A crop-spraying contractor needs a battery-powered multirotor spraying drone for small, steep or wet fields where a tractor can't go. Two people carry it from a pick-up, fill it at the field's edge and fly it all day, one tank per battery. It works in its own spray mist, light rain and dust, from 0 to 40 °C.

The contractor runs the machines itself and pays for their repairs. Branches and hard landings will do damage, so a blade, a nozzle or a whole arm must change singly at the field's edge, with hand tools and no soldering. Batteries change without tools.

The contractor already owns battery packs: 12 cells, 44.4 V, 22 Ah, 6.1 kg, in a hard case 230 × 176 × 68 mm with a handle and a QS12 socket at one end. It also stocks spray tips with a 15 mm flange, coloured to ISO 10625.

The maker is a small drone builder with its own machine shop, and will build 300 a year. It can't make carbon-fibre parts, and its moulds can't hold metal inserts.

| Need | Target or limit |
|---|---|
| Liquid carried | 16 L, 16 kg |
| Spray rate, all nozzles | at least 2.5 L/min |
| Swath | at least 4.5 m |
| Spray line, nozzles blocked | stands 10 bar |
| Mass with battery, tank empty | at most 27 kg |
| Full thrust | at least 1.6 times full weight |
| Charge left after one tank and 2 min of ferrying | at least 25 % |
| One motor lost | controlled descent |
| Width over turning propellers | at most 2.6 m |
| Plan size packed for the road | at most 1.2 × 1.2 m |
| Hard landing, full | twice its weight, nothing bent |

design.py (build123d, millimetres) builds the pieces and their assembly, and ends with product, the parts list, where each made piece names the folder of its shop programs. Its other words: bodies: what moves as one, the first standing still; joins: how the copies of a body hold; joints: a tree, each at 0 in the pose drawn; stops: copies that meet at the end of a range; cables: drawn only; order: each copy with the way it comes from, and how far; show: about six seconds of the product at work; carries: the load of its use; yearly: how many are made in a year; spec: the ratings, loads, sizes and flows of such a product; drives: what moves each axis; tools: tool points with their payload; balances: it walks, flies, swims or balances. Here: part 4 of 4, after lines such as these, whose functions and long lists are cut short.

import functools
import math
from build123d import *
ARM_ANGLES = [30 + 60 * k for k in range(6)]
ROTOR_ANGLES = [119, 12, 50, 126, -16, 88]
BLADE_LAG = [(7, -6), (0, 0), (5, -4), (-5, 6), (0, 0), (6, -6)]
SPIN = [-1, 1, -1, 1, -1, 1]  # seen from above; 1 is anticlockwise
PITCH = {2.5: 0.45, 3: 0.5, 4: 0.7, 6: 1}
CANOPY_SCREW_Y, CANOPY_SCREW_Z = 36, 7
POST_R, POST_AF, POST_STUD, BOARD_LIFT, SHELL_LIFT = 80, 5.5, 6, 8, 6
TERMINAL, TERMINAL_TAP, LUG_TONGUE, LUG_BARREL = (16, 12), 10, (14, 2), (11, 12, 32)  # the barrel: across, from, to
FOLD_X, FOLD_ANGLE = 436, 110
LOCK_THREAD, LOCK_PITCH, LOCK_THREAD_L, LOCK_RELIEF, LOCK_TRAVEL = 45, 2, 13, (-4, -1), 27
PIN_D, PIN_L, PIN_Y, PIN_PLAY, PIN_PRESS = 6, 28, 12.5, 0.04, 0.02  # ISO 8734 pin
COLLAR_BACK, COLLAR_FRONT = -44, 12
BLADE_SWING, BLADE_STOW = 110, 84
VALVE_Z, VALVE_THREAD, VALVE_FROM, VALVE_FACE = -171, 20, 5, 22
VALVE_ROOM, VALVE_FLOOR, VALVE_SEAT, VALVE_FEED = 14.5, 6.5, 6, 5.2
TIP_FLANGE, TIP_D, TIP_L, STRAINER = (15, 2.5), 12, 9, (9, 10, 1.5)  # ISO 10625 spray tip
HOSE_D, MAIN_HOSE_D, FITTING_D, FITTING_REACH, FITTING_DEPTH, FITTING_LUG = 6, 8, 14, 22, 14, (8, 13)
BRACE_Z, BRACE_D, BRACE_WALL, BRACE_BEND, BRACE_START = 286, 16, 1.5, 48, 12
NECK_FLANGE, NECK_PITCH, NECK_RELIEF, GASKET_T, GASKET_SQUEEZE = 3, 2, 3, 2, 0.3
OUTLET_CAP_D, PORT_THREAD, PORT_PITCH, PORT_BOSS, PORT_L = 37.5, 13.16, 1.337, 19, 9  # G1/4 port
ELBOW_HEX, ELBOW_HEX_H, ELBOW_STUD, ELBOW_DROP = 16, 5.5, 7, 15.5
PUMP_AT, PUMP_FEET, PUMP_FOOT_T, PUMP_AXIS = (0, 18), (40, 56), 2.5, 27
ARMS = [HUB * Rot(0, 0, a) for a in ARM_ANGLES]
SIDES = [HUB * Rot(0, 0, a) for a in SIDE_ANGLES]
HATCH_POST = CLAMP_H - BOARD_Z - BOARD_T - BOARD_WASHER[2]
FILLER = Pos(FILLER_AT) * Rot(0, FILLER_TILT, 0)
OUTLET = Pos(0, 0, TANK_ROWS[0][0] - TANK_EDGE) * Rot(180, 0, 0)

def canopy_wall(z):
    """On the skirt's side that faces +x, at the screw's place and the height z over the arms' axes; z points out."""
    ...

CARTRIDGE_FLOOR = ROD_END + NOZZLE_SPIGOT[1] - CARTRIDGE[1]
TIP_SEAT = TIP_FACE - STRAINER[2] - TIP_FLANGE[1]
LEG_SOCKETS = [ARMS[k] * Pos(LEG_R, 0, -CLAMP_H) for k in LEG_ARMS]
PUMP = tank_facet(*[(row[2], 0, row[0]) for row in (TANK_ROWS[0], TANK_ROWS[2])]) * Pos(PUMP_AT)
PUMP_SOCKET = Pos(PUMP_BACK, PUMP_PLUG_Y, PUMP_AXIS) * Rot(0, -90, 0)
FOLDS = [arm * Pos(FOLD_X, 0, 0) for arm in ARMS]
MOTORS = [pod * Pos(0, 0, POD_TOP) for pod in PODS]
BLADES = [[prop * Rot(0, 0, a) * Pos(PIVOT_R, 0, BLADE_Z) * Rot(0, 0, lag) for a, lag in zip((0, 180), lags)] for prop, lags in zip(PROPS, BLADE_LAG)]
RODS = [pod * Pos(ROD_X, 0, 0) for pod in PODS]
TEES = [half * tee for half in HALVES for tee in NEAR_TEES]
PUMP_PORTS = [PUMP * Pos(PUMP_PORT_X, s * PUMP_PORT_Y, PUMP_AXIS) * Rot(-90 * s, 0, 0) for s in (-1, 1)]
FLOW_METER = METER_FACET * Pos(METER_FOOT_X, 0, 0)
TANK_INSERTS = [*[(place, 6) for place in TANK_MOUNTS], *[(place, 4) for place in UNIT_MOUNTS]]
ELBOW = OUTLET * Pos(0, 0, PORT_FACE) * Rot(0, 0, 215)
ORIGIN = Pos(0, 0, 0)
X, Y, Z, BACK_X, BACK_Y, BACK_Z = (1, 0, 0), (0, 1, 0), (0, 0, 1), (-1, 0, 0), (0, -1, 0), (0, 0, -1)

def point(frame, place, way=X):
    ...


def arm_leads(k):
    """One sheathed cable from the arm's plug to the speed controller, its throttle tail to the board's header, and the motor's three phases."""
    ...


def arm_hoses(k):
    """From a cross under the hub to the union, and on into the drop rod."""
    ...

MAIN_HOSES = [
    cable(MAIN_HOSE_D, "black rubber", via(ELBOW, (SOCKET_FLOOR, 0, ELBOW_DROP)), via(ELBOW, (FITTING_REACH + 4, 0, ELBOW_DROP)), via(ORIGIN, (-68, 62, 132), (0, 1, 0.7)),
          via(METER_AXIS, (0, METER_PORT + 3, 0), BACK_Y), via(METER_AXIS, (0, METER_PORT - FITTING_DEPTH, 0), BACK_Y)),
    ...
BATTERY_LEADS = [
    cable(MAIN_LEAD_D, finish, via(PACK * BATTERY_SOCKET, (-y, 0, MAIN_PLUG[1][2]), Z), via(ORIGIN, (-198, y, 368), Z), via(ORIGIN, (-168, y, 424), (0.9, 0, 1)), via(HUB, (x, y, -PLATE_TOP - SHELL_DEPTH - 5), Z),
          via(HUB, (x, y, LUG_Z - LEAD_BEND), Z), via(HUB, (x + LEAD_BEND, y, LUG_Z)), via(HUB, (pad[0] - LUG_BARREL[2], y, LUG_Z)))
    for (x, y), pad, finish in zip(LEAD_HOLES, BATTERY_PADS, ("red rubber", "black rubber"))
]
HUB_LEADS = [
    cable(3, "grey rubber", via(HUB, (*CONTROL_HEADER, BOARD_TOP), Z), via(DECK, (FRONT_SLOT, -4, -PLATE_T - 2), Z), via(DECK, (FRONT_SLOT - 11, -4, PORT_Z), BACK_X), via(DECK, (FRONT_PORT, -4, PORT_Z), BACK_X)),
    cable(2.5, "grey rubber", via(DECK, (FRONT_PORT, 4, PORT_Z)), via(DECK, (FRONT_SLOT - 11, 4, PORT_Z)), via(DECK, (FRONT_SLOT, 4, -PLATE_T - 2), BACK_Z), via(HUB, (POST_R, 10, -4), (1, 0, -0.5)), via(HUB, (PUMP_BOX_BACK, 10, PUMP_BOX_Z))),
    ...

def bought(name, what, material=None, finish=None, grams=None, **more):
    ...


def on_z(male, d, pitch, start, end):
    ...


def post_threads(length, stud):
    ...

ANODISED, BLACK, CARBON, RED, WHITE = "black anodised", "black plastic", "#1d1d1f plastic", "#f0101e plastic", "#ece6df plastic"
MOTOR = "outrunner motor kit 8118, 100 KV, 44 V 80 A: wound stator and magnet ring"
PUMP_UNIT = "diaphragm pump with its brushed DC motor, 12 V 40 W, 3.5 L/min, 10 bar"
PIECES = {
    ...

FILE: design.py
    **bought("Collar O-ring", "ORING 39x2"),
    **bought("Bearing outer ring", "BEARING 6901"), **bought("Bearing inner ring", "BEARING 6901"),
    **bought("Bearing spacer", "ground bearing spacer 12.1 x 15.5 x 10.5", "stainless steel", "stainless steel", 6),
    **bought("Bearing spring", "wave spring washer for bearing 6901, 23.6 x 19.5 x 0.3, 35 N", "stainless spring steel", "stainless steel", 0.3, flexible=True),
    **bought("Hinge pin", "hardened dowel pin 6 m6 x 28, stainless, ISO 8734 C1", "stainless steel 420", "stainless steel", 6.1),
    **bought("Hinge washer", "shim ring 6 x 12 x 0.5, stainless, DIN 988", "stainless spring steel", "stainless steel", 0.3),
    **bought("Hinge spring", "disc spring DIN 2093 A, 12.5 x 6.2 x 0.7, 660 N", "stainless spring steel", "stainless steel", 0.5, flexible=True),
    **bought("Circlip", "shaft circlip DIN 471 12 x 1, groove 11.5 x 1.1", "stainless spring steel", "stainless steel", 0.5, flexible=True),
    **bought("Blade washer", "nylon thrust washer 12.2 x 24 x 1", "PA6", BLACK, 0.4),
    **bought("Blade spring", "wave spring washer 20 x 12.5 x 0.3, 100 N", "stainless spring steel", "stainless steel", 0.4, flexible=True),
    **bought("Blade sleeve", "round spacer M6 x 15, plain, outside 12", "stainless steel", "stainless steel", 10),
    **bought("Board standoff", "hexagon standoff M3 x 8, female-female", "brass", "nickel", 1.3, threads=post_threads(BOARD_LIFT, 0)),
    **bought("Board washer", "nylon washer M3, 3.2 x 7 x 1", "PA6", "white plastic", 0.04),
    **bought("Shell standoff", "male-female hexagon standoff M3 x 6 + 6", "brass", "nickel", 1.4, threads=post_threads(SHELL_LIFT, POST_STUD)),
    **bought("Hatch standoff", "male-female hexagon standoff M3 x 35 + 6", "aluminium", "aluminium", 2.5, threads=post_threads(HATCH_POST, POST_STUD)),
    **bought("Rim seal", "self-adhesive EPDM T-profile 8.5 x 2.7, cut to 130", "rubber EPDM", "black rubber", 1.8, flexible=True),
    **bought("Shell grommet", "rubber grommet for a 12 mm hole, 12 x 6, 1.5 mm panel", "rubber", "black rubber", 0.9, flexible=True),
    **bought("Plate grommet", "rubber grommet for an 18 mm hole, 18 x 15, 2 mm panel", "rubber", "black rubber", 1, flexible=True),
    **bought("Lead bushing", "rubber strain relief bushing for a 16 mm hole, round cord 11", "rubber", "black rubber", 1.2, flexible=True),
    **bought("Tube grommet", "closed oval rubber grommet 30 x 16 with a sleeve for round cord 9, 1.2 mm wall", "rubber", "black rubber", 2.5, flexible=True),
    **bought("Hose band", "rubber band 3 x 1.2", "rubber", "#b58a4e rubber", 0.5, flexible=True),
    **bought("Arm socket", "XT90PW board socket, 90 A", "PA6", "yellow plastic", 8), **bought("Arm plug", "XT90 plug, 90 A", "PA6", "yellow plastic", 7),
    **bought("Speed controller", "field-oriented brushless speed controller 12S 52 V 80 A, potted, with a phase socket", "FR4", "#1c5c38 plastic", 70),
    **bought("Phase plug", "keyed three-pole plug, 4 mm bullets, 80 A", "PA6", "yellow plastic", 5),
    **bought("Stator core", MOTOR, "electrical steel", "steel", 225), **bought("Stator windings", MOTOR, "copper", "copper", 115), **bought("Magnet ring", MOTOR, "steel and neodymium magnets", "nickel", 122),
    **bought("Pump controller", "pump speed controller 15 to 60 V in, 12 V 6 A out, with empty-tank signal", "ABS", BLACK, 72),
    **bought("Flight controller", "flight controller 5 V 3 W with inertial unit and barometer", "aluminium", "dark grey paint", 87),
    **bought("Power module", "power module 11 to 60 V in, 5 V 5 A out, fused", "aluminium", ANODISED, 41), **bought("Bus hub", "CAN bus hub 5 V 1 W", "ABS", BLACK, 25),
    **bought("Radio", "radio receiver 2.4 GHz, 5 V 1 W, with failsafe", "ABS", BLACK, 18), **bought("Satellite receiver", "satellite receiver with compass, 5 V 1 W", "ABS", "white plastic", 45),
    **bought("Receiver mast", "compass mast 35 mm with adhesive feet", "PA6", BLACK, 3),
    **bought("Battery", "lithium polymer battery 12S 44.4 V 22 Ah in a hard case with a handle, QS12 socket, fuse, protection board and thermistor", "lithium polymer", "#e4dcd8 plastic", 6100),
    **bought("Battery plug", "QS12 keyed two-pole anti-spark plug, 250 A, 400 A peak", "copper in a nylon shell", BLACK, 60),
    **bought("Battery terminal", "tinned copper solder terminal M6, 16 x 12, 400 A", "copper", "nickel", 20, threads=[on_z(False, 6, PITCH[6], TERMINAL[1], TERMINAL[1] - TERMINAL_TAP)]),
    **bought("Cable lug", "tinned copper crimp lug 25 mm2, M6", "copper", "nickel", 9),
    **bought("Pump plug", "keyed sealed plug IP67, two poles, 8 A", "PA6", BLACK, 4), **bought("Meter plug", "keyed sealed plug IP67, three poles, 2 A", "PA6", BLACK, 4),
    **bought("Battery mat", "self-adhesive non-slip strip 20 x 1", "silicone", "black rubber", 3.7),
    **bought("Battery strap", "hook-and-loop strap 25 wide", "fabric", "black fabric", 16, flexible=True),
    **bought("Pump", PUMP_UNIT, "steel and PP", BLACK, 250), **bought("Pump rotor", PUMP_UNIT, "steel and copper", "steel", 110),
    **bought("Pump connector", "push-in connector for a 10 mm pump port, 8 mm tube", "acetal", "#1f62c4 plastic", 5),
    **bought("Flow meter", "turbine flow meter 5 V, 0.3 to 6 L/min, 8 mm tube", "acetal", BLACK, 28),
    **bought("Outlet elbow", "swivel push-in elbow G1/4 with captive sealing ring, 8 mm tube, 10 bar", "acetal", BLACK, 12, threads=[on_z(True, PORT_THREAD, PORT_PITCH, 0, -ELBOW_STUD)]),
    **bought("Hose union", "push-in union, 6 mm tube, 10 bar", "acetal", BLACK, 5), **bought("Hose tee", "push-in tee, 8 mm tube, 10 bar", "acetal", BLACK, 12),
    **bought("Hose cross", "push-in reducing cross, 8 mm to three 6 mm tubes, 10 bar", "acetal", "#1c2f66 plastic", 14),
    **bought("Vent valve", "snap-in duckbill valve for a 4 mm hole", "rubber FKM", "#1558b8 rubber", 0.2, flexible=True),
    **bought("Hose cartridge", "barbed push-in cartridge, 6 mm tube, 10 bar, for an 8.2 x 10 cavity", "acetal and stainless steel", BLACK, 1.5),
    **bought("Mount bush", "flanged spacer M3, 4.5 x 2.5, flange 7 x 0.5", "stainless steel", "blackened steel", 0.3),
    **bought("Tank filter", "suction filter 20 x 40, 50 mesh", "PP", "blue plastic", 4), **bought("Strainer", "tip strainer, 100 mesh", "PP", "green plastic", 1),
    **bought("Spray tip", "flat fan spray tip ISO 10625 110-015, 0.57 L/min at 2.76 bar", "acetal", "#14a85a plastic", 2),
}


def of(name, k, each=1):
    """The copies of a piece that belong to the k-th arm, leg or clamp."""
    return [f"{name}-{k * each + n + 1}" for n in range(each)]


def one(name, k):
    return f"{name}-{k + 1}"


def every(name, count):
    return of(name, 0, count)


def blades(k):
    return of("Anticlockwise blade" if SPIN[k] > 0 else "Clockwise blade", k // 2, 2)


OUTER_ARM = {"Tongue socket": 1, "Hinge washer": 2, "Tongue screw": 2, "Outer tube": 1, "Tube grommet": 1, "Pod body": 1, "Pod dowel": 1, "Pod cap": 1, "Pod screw": 4, "Motor screw": 4, "Speed controller": 1,
             "Phase plug": 1, "Bearing spring": 1, "Pod lid": 1, "Lid screw": 2, "Pod nose": 1, "Nose screw": 2, "Motor base": 1, "Stator core": 1, "Stator windings": 1, "Bearing outer ring": 2, "Rod mount": 1, "Rod mount screw": 2,
             "Drop rod": 1, "Mount bush": 2, "Nozzle body": 1, "Hose cartridge": 1, "Nozzle screw": 1, "Diaphragm": 1, "Valve spring": 1, "Valve cap": 1, "Strainer": 1, "Spray tip": 1, "Nozzle cap": 1, "Hose union": 1}
ROTOR = {"Bearing inner ring": 2, "Bearing spacer": 1, "Motor bell": 1, "Magnet ring": 1, "Motor shaft": 1, "Circlip": 1, "Hub bar": 1, "Hub screw": 4, "Hub plate": 1,
         "Blade spring": 2, "Blade washer": 4, "Blade sleeve": 2, "Blade bolt": 2, "Blade nut": 2}
INSERT_COPIES = every("Mount insert", 4) + every("Screw insert", 10)
THREAD_GRIP = COLLAR_FRONT - 1  # how far a collar is screwed onto its tongue


def across_arm(k):
    return {f"rotor {k + 1}": (ARM_ANGLES[k] - ROTOR_ANGLES[k]) % 180 - 90}


def swung_back(k):
    """The blades of a rotor that stands across its arm, swung toward the hub."""
    side = round(math.sin(math.radians(ROTOR_ANGLES[k] + across_arm(k)[f"rotor {k + 1}"] - ARM_ANGLES[k])))
    return {f"blade {k + 1}{name}": way * side * BLADE_STOW - lag for name, way, lag in zip("ab", (1, -1), BLADE_LAG[k])}


def unscrewed(k):
    return {f"collar {k + 1}.turn": -360 * THREAD_GRIP / LOCK_PITCH, f"collar {k + 1}.slide": -THREAD_GRIP}


def hinge(name, on_body, frame, place=(0, 0, 0), way=Z, **more):
    centre, axis = point(frame, place, way)
    return {"name": name, "type": "hinge", "on": on_body, "moves": name, "at": centre, "axis": axis, **more}


def put(copies, frame=ORIGIN, way=Z, travel=40, **more):
    return {"put": [copies] if isinstance(copies, str) else copies, "from": point(frame, (0, 0, 0), way)[1], "travel": travel, **more}


def group(name, first, *steps):
    return {"group": name, "steps": [{"put": [first] if isinstance(first, str) else first}, *steps]}


def arm_steps(k):
    arm, n = ARMS[k], k + 1
    outer_rings, inner_rings, washers, hinge_washers = of("Bearing outer ring", k, 2), of("Bearing inner ring", k, 2), of("Blade washer", k, 4), of("Hinge washer", k, 2)
    return [
        group(f"bell {n}", one("Motor bell", k), put(one("Magnet ring", k), way=BACK_Z), put(one("Motor shaft", k), travel=50)),
        group(f"motor {n}", one("Motor base", k), put([outer_rings[0], inner_rings[0]], way=BACK_Z), put([one("Bearing spacer", k), one("Bearing spring", k)]),
              put([outer_rings[1], inner_rings[1]]), put([one("Stator core", k), one("Stator windings", k)]),
              put(f"@bell {n}", travel=50), put(one("Circlip", k), way=BACK_Z)),
        group(f"rod {n}", one("Nozzle body", k), put(one("Diaphragm", k), arm, X), put(one("Valve spring", k), arm, X), put(one("Valve cap", k), arm, X), put(one("Strainer", k), way=BACK_Z),
              put(one("Spray tip", k), way=BACK_Z), put(one("Nozzle cap", k), way=BACK_Z), put(one("Hose cartridge", k)), put(one("Drop rod", k)), put(one("Nozzle screw", k), arm, Y), put(one("Rod mount", k), travel=70),
              put(of("Mount bush", k, 2), way=BACK_Z)),
        group(f"propeller {n}", one("Hub bar", k), put(of("Blade sleeve", k, 2)), put(of("Blade spring", k, 2)), put(washers[:2]), put(blades(k)), put(washers[2:]), put(one("Hub plate", k)),
              put(of("Blade bolt", k, 2)), put(of("Blade nut", k, 2), way=BACK_Z)),
        group(f"tongue {n}", one("Tongue socket", k), put(hinge_washers[0], way=BACK_Z), put(hinge_washers[1]), put(one("Hinge spring", k))),
        group(f"arm {n}", one("Fork socket", k), put(f"@tongue {n}", arm, X), put(one("Hinge pin", k)), {"put": [one("Collar O-ring", k)], "in_place": "opened"}, put(one("Lock collar", k), arm, BACK_X, 100),
              put(one("Inner arm", k), arm, BACK_X, 50), put(of("Fork screw", k, 2), arm, Y), put(one("Outer tube", k), arm, X, 60), put(of("Tongue screw", k, 2), arm, Y),
              put(one("Tube grommet", k)), put(one("Root bung", k), arm, BACK_X), {"put": [one("Hose band", k)], "in_place": "tied"},
              put(one("Pod body", k)), put(one("Pod dowel", k)), put(one("Pod cap", k), way=BACK_Z), put(of("Pod screw", k, 4), way=BACK_Z), put(one("Speed controller", k)), put(one("Phase plug", k), arm, X, 20),
              put(f"@motor {n}"), put(of("Motor screw", k, 4), way=BACK_Z, travel=60), put(one("Pod lid", k)), put(of("Lid screw", k, 2)),
              put(one("Pod nose", k), arm, X), put(of("Nose screw", k, 2), arm, X), put(f"@rod {n}", way=BACK_Z), put(of("Rod mount screw", k, 2), way=BACK_Z)),
    ]


def tee_steps(k):
    tee, halves, screws = TEES[k], of("Tee half", k, 2), of("Tee screw", k, 2)
    return [put(halves[0], tee, Z, 25), put(halves[1], tee, BACK_Z, 25), put([screws[0], one("Brace screw", k)], tee, Z), put([screws[1], one("Brace nut", k)], tee, BACK_Z, 20)]


# Each arm's cable is drawn in plug first, from the slot to the root, and laid into its bung there. A motor is slid inward on its pod as it is plugged in.
ORDER = [
    *[step for k in range(6) for step in arm_steps(k)],
    group("canopy", "Canopy-1", *[put(of("Arm seal", k, 2)[0], arm, X) for k, arm in enumerate(ARMS)]),
    group("board", "Distribution board-1", put(every("Arm socket", 6) + every("Battery terminal", 2))),
    group("shell", "Lower shell-1", put(every("Rim seal", 6)), *[put(of("Arm seal", k, 2)[1], arm, X) for k, arm in enumerate(ARMS)],
          put([*every("Lead bushing", 2), "Shell grommet-1"]), put([*every("Hose cross", 2), "Hose tee-1"], way=BACK_Z), put(every("Fitting screw", 3))),
    *[group(f"skid {k + 1}", one("Skid", k), *[{"put": [sleeve], "along": one("Skid", k)} for sleeve in of("Foam sleeve", k, 2)]) for k in range(2)],
    group("pump", ["Pump-1", "Pump rotor-1"], put("Pump connector-1", PUMP_PORTS[0]), put("Pump connector-2", PUMP_PORTS[1])),
    group("filler cap", "Filler cap-1", put("Filler gasket-1", FILLER, BACK_Z), put("Vent valve-1", FILLER)),
    group("outlet cap", "Outlet cap-1", put("Outlet gasket-1", OUTLET, BACK_Z), put("Outlet elbow-1", OUTLET)),
    group("tank", "Tank-1", *[put(insert, place) for insert, (place, _) in zip(INSERT_COPIES, TANK_INSERTS)], put("Filler neck-1", FILLER), put("Outlet neck-1", OUTLET),
          put("Tank filter-1", OUTLET, travel=60), put("@outlet cap", OUTLET),
          put("@pump", PUMP, travel=60), put(of("Foot washer", 0, 4), PUMP), put(of("Pump screw", 0, 4), PUMP),
          put("Flow meter-1", FLOW_METER), put(of("Foot washer", 2, 2), FLOW_METER), put(of("Pump screw", 2, 2), FLOW_METER),
          put("Battery tray-1", travel=100), put(every("Tray washer", 4)), put(every("Tray screw", 4)), put(every("Battery mat", 2)),
          *[step for k, side in enumerate((BACK_Y, Y)) for step in (put(of("Mount spacer", k, 2), way=side), put(of("Tank bracket", k, 4)[::2], way=side), put(one("Brace", k), way=side, travel=80),
                                                                    put(of("Tank bracket", k, 4)[1::2], way=side), put(of("Tank bolt", k, 2), way=side))]),
    {"put": ["Bottom plate-1"]}, put(every("Plate grommet", 3)), put(every("Lower clamp", 6)), put(every("Plate screw", 24), way=BACK_Z), put(every("Limit screw", 6)),
    put(every("Canopy bracket", 6)), put(every("Bracket screw", 12), way=BACK_Z), put(every("Board standoff", 6)), put(every("Shell standoff", 6), way=BACK_Z),
    put("@board"), put(every("Board washer", 6)), put(every("Hatch standoff", 6)), put("Pump controller-1"), *[put(one("Arm plug", k), path=[list(Vector(point(ARMS[k], (0, 0, 0))[1]) * 11), [0, 0, 50]]) for k in range(6)],
    *[put(f"@arm {k + 1}") for k in range(6)], put(every("Upper clamp", 6)), put(every("Retaining screw", 6)), put(every("Mouth screw", 12)),
    put("Top plate-1"), put(every("Clamp screw", 24), travel=50), put("@shell", way=BACK_Z, travel=60), put(every("Shell screw", 6), way=BACK_Z),
    put(every("Cable lug", 2)), put(every("Terminal screw", 2)), put("Hatch-1"), put(every("Hatch screw", 6)),
    put(["Flight controller-1", "Power module-1", "Bus hub-1", "Radio-1", "Receiver mast-1"]), put("Satellite receiver-1"),
    put(every("Leg socket", 4), way=BACK_Z), put(every("Leg socket screw", 16), way=BACK_Z), put("@skid 1", way=BACK_Z, travel=60), put("@skid 2", way=BACK_Z, travel=60),
    *[put(one(name, k), socket, way) for k, socket in enumerate(LEG_SOCKETS) for name, way in (("Leg bolt", Y), ("Leg nut", BACK_Y))],
    put("@tank", way=BACK_Z, travel=430), *[step for k in range(4) for step in tee_steps(k)], put(every("Hose union", 6), way=BACK_Z),
    put("Pump plug-1", PUMP * PUMP_SOCKET, travel=20), put("Meter plug-1", FLOW_METER, travel=20),
    put("@canopy", travel=90), *[put(one("Canopy screw", k), side * canopy_wall(CANOPY_SCREW_Z)) for k, side in enumerate(SIDES)],
    *[put(f"@propeller {k + 1}") for k in range(6)], put(every("Hub screw", 24)),
    put("@filler cap", FILLER),
    put("Battery-1", way=BACK_X, travel=340), {"put": every("Battery strap", 2), "in_place": "tied"}, put("Battery plug-1", way=BACK_X),
]

# The tank's inserts are pressed in hot and its two necks spin-welded; then it is leak tested. A tank bolt clamps its spacer on the insert's
# face, so that no preload passes through the plastic. The arms are bonded with structural epoxy.
JOINS = [
    *[[one(a, k), one(b, k), how] for k in range(6) for a, b, how in (
        ("Inner arm", "Fork socket", "glue"), ("Hinge pin", "Fork socket", "press"), ("Outer tube", "Tongue socket", "glue"), ("Upper clamp", "Inner arm", "clamp"), ("Pod cap", "Outer tube", "clamp"),
        ("Speed controller", "Pod body", "glue"), ("Stator core", "Motor base", "glue"), ("Magnet ring", "Motor bell", "glue"), ("Motor shaft", "Motor bell", "press"),
        ("Drop rod", "Rod mount", "press"), ("Hose cartridge", "Nozzle body", "press"), ("Arm plug", "Arm socket", "press"),
        ("Pod dowel", "Pod body", "press"), ("Phase plug", "Speed controller", "press"), ("Root bung", "Inner arm", "press"))],
    *[[of("Bearing outer ring", k, 2)[0], one("Motor base", k), "press"] for k in range(6)],
    *[[copy, one("Motor shaft", k), "press"] for k in range(6) for copy in of("Bearing inner ring", k, 2)],
    *[[one("Hose band", k), one("Inner arm" if k == 3 else "Outer tube", k), "tie"] for k in range(6)],
    *[[socket, "Distribution board-1", "solder"] for socket in every("Arm socket", 6) + every("Battery terminal", 2)],
    *[[seal, half, "glue"] for k in range(6) for seal, half in zip(of("Arm seal", k, 2), ("Canopy-1", "Lower shell-1"))],
    *[[seal, "Lower shell-1", "glue"] for seal in every("Rim seal", 6)],
    ["Pump controller-1", "Bottom plate-1", "glue"], ["Flight controller-1", "Hatch-1", "glue"],
    *[[unit, "Top plate-1", "glue"] for unit in ("Power module-1", "Bus hub-1", "Radio-1", "Receiver mast-1")], ["Satellite receiver-1", "Receiver mast-1", "glue"],
    *[[sleeve, one("Skid", k), "press"] for k in range(2) for sleeve in of("Foam sleeve", k, 2)],
    *[[half, one(tube, k // 2), "clamp"] for k in range(4) for half in of("Tee half", k, 2) for tube in ("Skid", "Brace")],
    *[[copy, "Tank-1", "weld"] for copy in ("Filler neck-1", "Outlet neck-1")],
    *[[insert, "Tank-1", "press"] for insert in INSERT_COPIES],
    *[[connector, "Pump-1", "press"] for connector in every("Pump connector", 2)],
    *[[strap, held, "tie"] for strap in every("Battery strap", 2) for held in ("Battery-1", "Battery tray-1")],
    ["Battery plug-1", "Battery-1", "press"], ["Pump plug-1", "Pump-1", "press"], ["Meter plug-1", "Flow meter-1", "press"],
    *[[mat, "Battery tray-1", "glue"] for mat in every("Battery mat", 2)],
]

# From the filler to the outlet elbow, from a nozzle's inlet to its drip valve, and from there to the tip. Six tips pass 2.9 L/min at 2 bar.
FLOWS = [{"of": "water", "bar": bar, "in": point(*inlet)[0], "out": point(*outlet)[0], "bore": bore} for bar, inlet, outlet, bore in (
    (0, (FILLER, (0, 0, NECK_FLANGE)), (ELBOW, (FITTING_REACH - 2, 0, ELBOW_DROP)), 5),
    (3, (RODS[0], (0, 0, CARTRIDGE_FLOOR + 1)), (RODS[0], (VALVE_FACE - 2, 0, VALVE_Z + VALVE_FEED)), 2),
    (3, (RODS[0], (VALVE_FACE - 2, 0, VALVE_Z)), (RODS[0], (0, 0, TIP_SEAT - TIP_L + 1)), 0.7))]

product = {
    "name": "Six-rotor spraying drone, 16 L",
    "yearly": 300,
    "pieces": PIECES,
    "bodies": {
        "frame": ["Bottom plate-1"],
        **{f"collar {k + 1}": [one("Lock collar", k)] for k in range(6)},
        **{f"arm {k + 1}": [copy for name, each in OUTER_ARM.items() for copy in of(name, k, each)] + [one("Hose band", k)] * (k != 3) for k in range(6)},
        **{f"rotor {k + 1}": [copy for name, each in ROTOR.items() for copy in of(name, k, each)] for k in range(6)},
        **{f"blade {k + 1}{side}": [blade] for k in range(6) for side, blade in zip("ab", blades(k))},
        "pump": ["Pump rotor-1"],
        "filler cap": ["Filler cap-1", "Filler gasket-1", "Vent valve-1"],
    },
    "joins": JOINS,
    # A collar turns and slides on its fork. Shut, only its thread on the tongue holds it, and the catch that must lock it is still missing; 5.5 turns free it, and it is slid back clear of the fold.
    # A wave washer holds each blade with 0.3 N m, and it swings straight in flight. The disc spring on the hinge pin holds a folded arm with 1.5 N m, 4 N at the pod.
    "joints": [
        *[hinge(f"collar {k + 1}", "frame", FOLDS[k], way=X, type="turn-slide", range=[-LOCK_TRAVEL, 0], holds_by=[one("Collar O-ring", k), one("Lock collar", k)]) for k in range(6)],
        *[hinge(f"arm {k + 1}", "frame", FOLDS[k], (0, PIN_Y, 0), range=[0, FOLD_ANGLE], after={f"collar {k + 1}.slide": -LOCK_TRAVEL, **across_arm(k), **swung_back(k), **across_arm((k + 1) % 6)},
                holds_by=[one("Hinge spring", k), of("Hinge washer", k, 2)[1]]) for k in range(6)],
        *[hinge(f"rotor {k + 1}", f"arm {k + 1}", MOTORS[k]) for k in range(6)],
        *[hinge(f"blade {k + 1}{side}", f"rotor {k + 1}", place, range=[-BLADE_SWING - lag, BLADE_SWING - lag], holds_by=[washer, blade])
          for k in range(6) for side, place, lag, blade, washer in zip("ab", BLADES[k], BLADE_LAG[k], blades(k), of("Blade washer", k, 4))],
        hinge("pump", "frame", PUMP, (0, 0, PUMP_AXIS), X),
        hinge("filler cap", "frame", FILLER, type="screw", pitch=NECK_PITCH, range=[0, 360 * 8], comes_out=True),
    ],
    "stops": [
        *[{"joint": f"arm {k + 1}", "at": angle, "between": [one("Tongue socket", k), one("Fork socket", k)]} for k in range(6) for angle in (0, FOLD_ANGLE)],
        *[{"joint": f"collar {k + 1}.slide", "at": x, "between": [one("Lock collar", k), stop]} for k in range(6) for x, stop in ((0, one("Fork socket", k)), (-LOCK_TRAVEL, of("Fork screw", k, 2)[1]))],
    ],
    # 100 KV gives 0.095 N m per ampere: 3 N m at 32 A, 6 N m at 63 A; 4400 rpm at 44.4 V without load.
    # At 3 N m a motor loses 135 W; the air through its vents and over its bell takes 6 W/K, and the windings rise about 50 K.
    # Full, a rotor lifts 65 N at 2900 rpm and 2.5 N m; at full throttle 119 N at 3900 rpm and 4.5 N m, 1.8 times the weight.
    "drives": [
        *[{"joint": f"rotor {k + 1}", "by": [one("Stator core", k), one("Magnet ring", k)], "rated": 3, "peak": 6, "speed": 26400} for k in range(6)],
        {"joint": "pump", "by": ["Pump-1", "Pump rotor-1"], "rated": 0.1, "peak": 0.2, "speed": 18000},
    ],
    "tools": [{"on": "Tank-1", "at": [0, 0, BRACE_Z], "payload_kg": 16}],
    "balances": True,
    # 44.4 V rail: battery, keyed anti-spark plug (the isolator), two 4 AWG leads, lugs screwed to the varnished distribution board; 110 A hovering,
    #   290 A at full throttle for seconds, 380 A with every motor at its peak.
    #   Rotors: an XT90 socket on the board, a sheathed cable with a twisted 12 AWG pair through the arm, an 80 A speed controller, a keyed plug on the
    #   motor's three 12 AWG phase leads; no brake or encoder.
    #   Throttle: flight controller, eight-core lead to the board, a header for each arm, and a screened pair in its cable.
    # 12 V rail, 6 A: pump controller, fed from the board and commanded by the flight controller; two-core lead and sealed plug to the pump.
    # 5 V rail, 5 A: power module, fed from the board; flight controller, and from it radio, satellite receiver, bus hub and, by a sealed plug, flow meter.
    # Stop: the pilot disarms by radio, and each speed controller stops when its throttle signal is lost.
    # Hoses are listed with the cables; each union hangs between its two hoses, which grip it
    "cables": [*BATTERY_LEADS, *HUB_LEADS, *[lead for k in range(6) for lead in arm_leads(k)], *MAIN_HOSES, *[hose for k in range(6) for hose in arm_hoses(k)]],
    "order": ORDER,
    "show": [
        {"move": {"pump": 2160, **{f"rotor {k + 1}": 1440 * SPIN[k] for k in range(6)}}, "seconds": 2.5, "steady": True},
        {"move": {f"rotor {k + 1}": 1440 * SPIN[k] + across_arm(k)[f"rotor {k + 1}"] for k in range(6)}, "seconds": 0.5},
        {"move": {joint: value for k in range(6) for joint, value in {**swung_back(k), **unscrewed(k)}.items()}, "seconds": 1.2},
        {"move": {f"collar {k + 1}.slide": -LOCK_TRAVEL for k in range(6)}, "seconds": 0.3},
        {"move": {f"arm {k + 1}": FOLD_ANGLE - 10 for k in range(6)}, "seconds": 1.8},
    ],
    "carries": [{"on": ["Tank-1"], "newtons": 160}],
    "spec": {"grams": 21000, "volts": 44.4, "watts": 4900, "flows": FLOWS,
             "loads": [{"on": "Hub bar-1", "newtons": 120, "way": [0, 0, 1]}, {"in": "Nozzle body-1", "bar": 10}]},
}
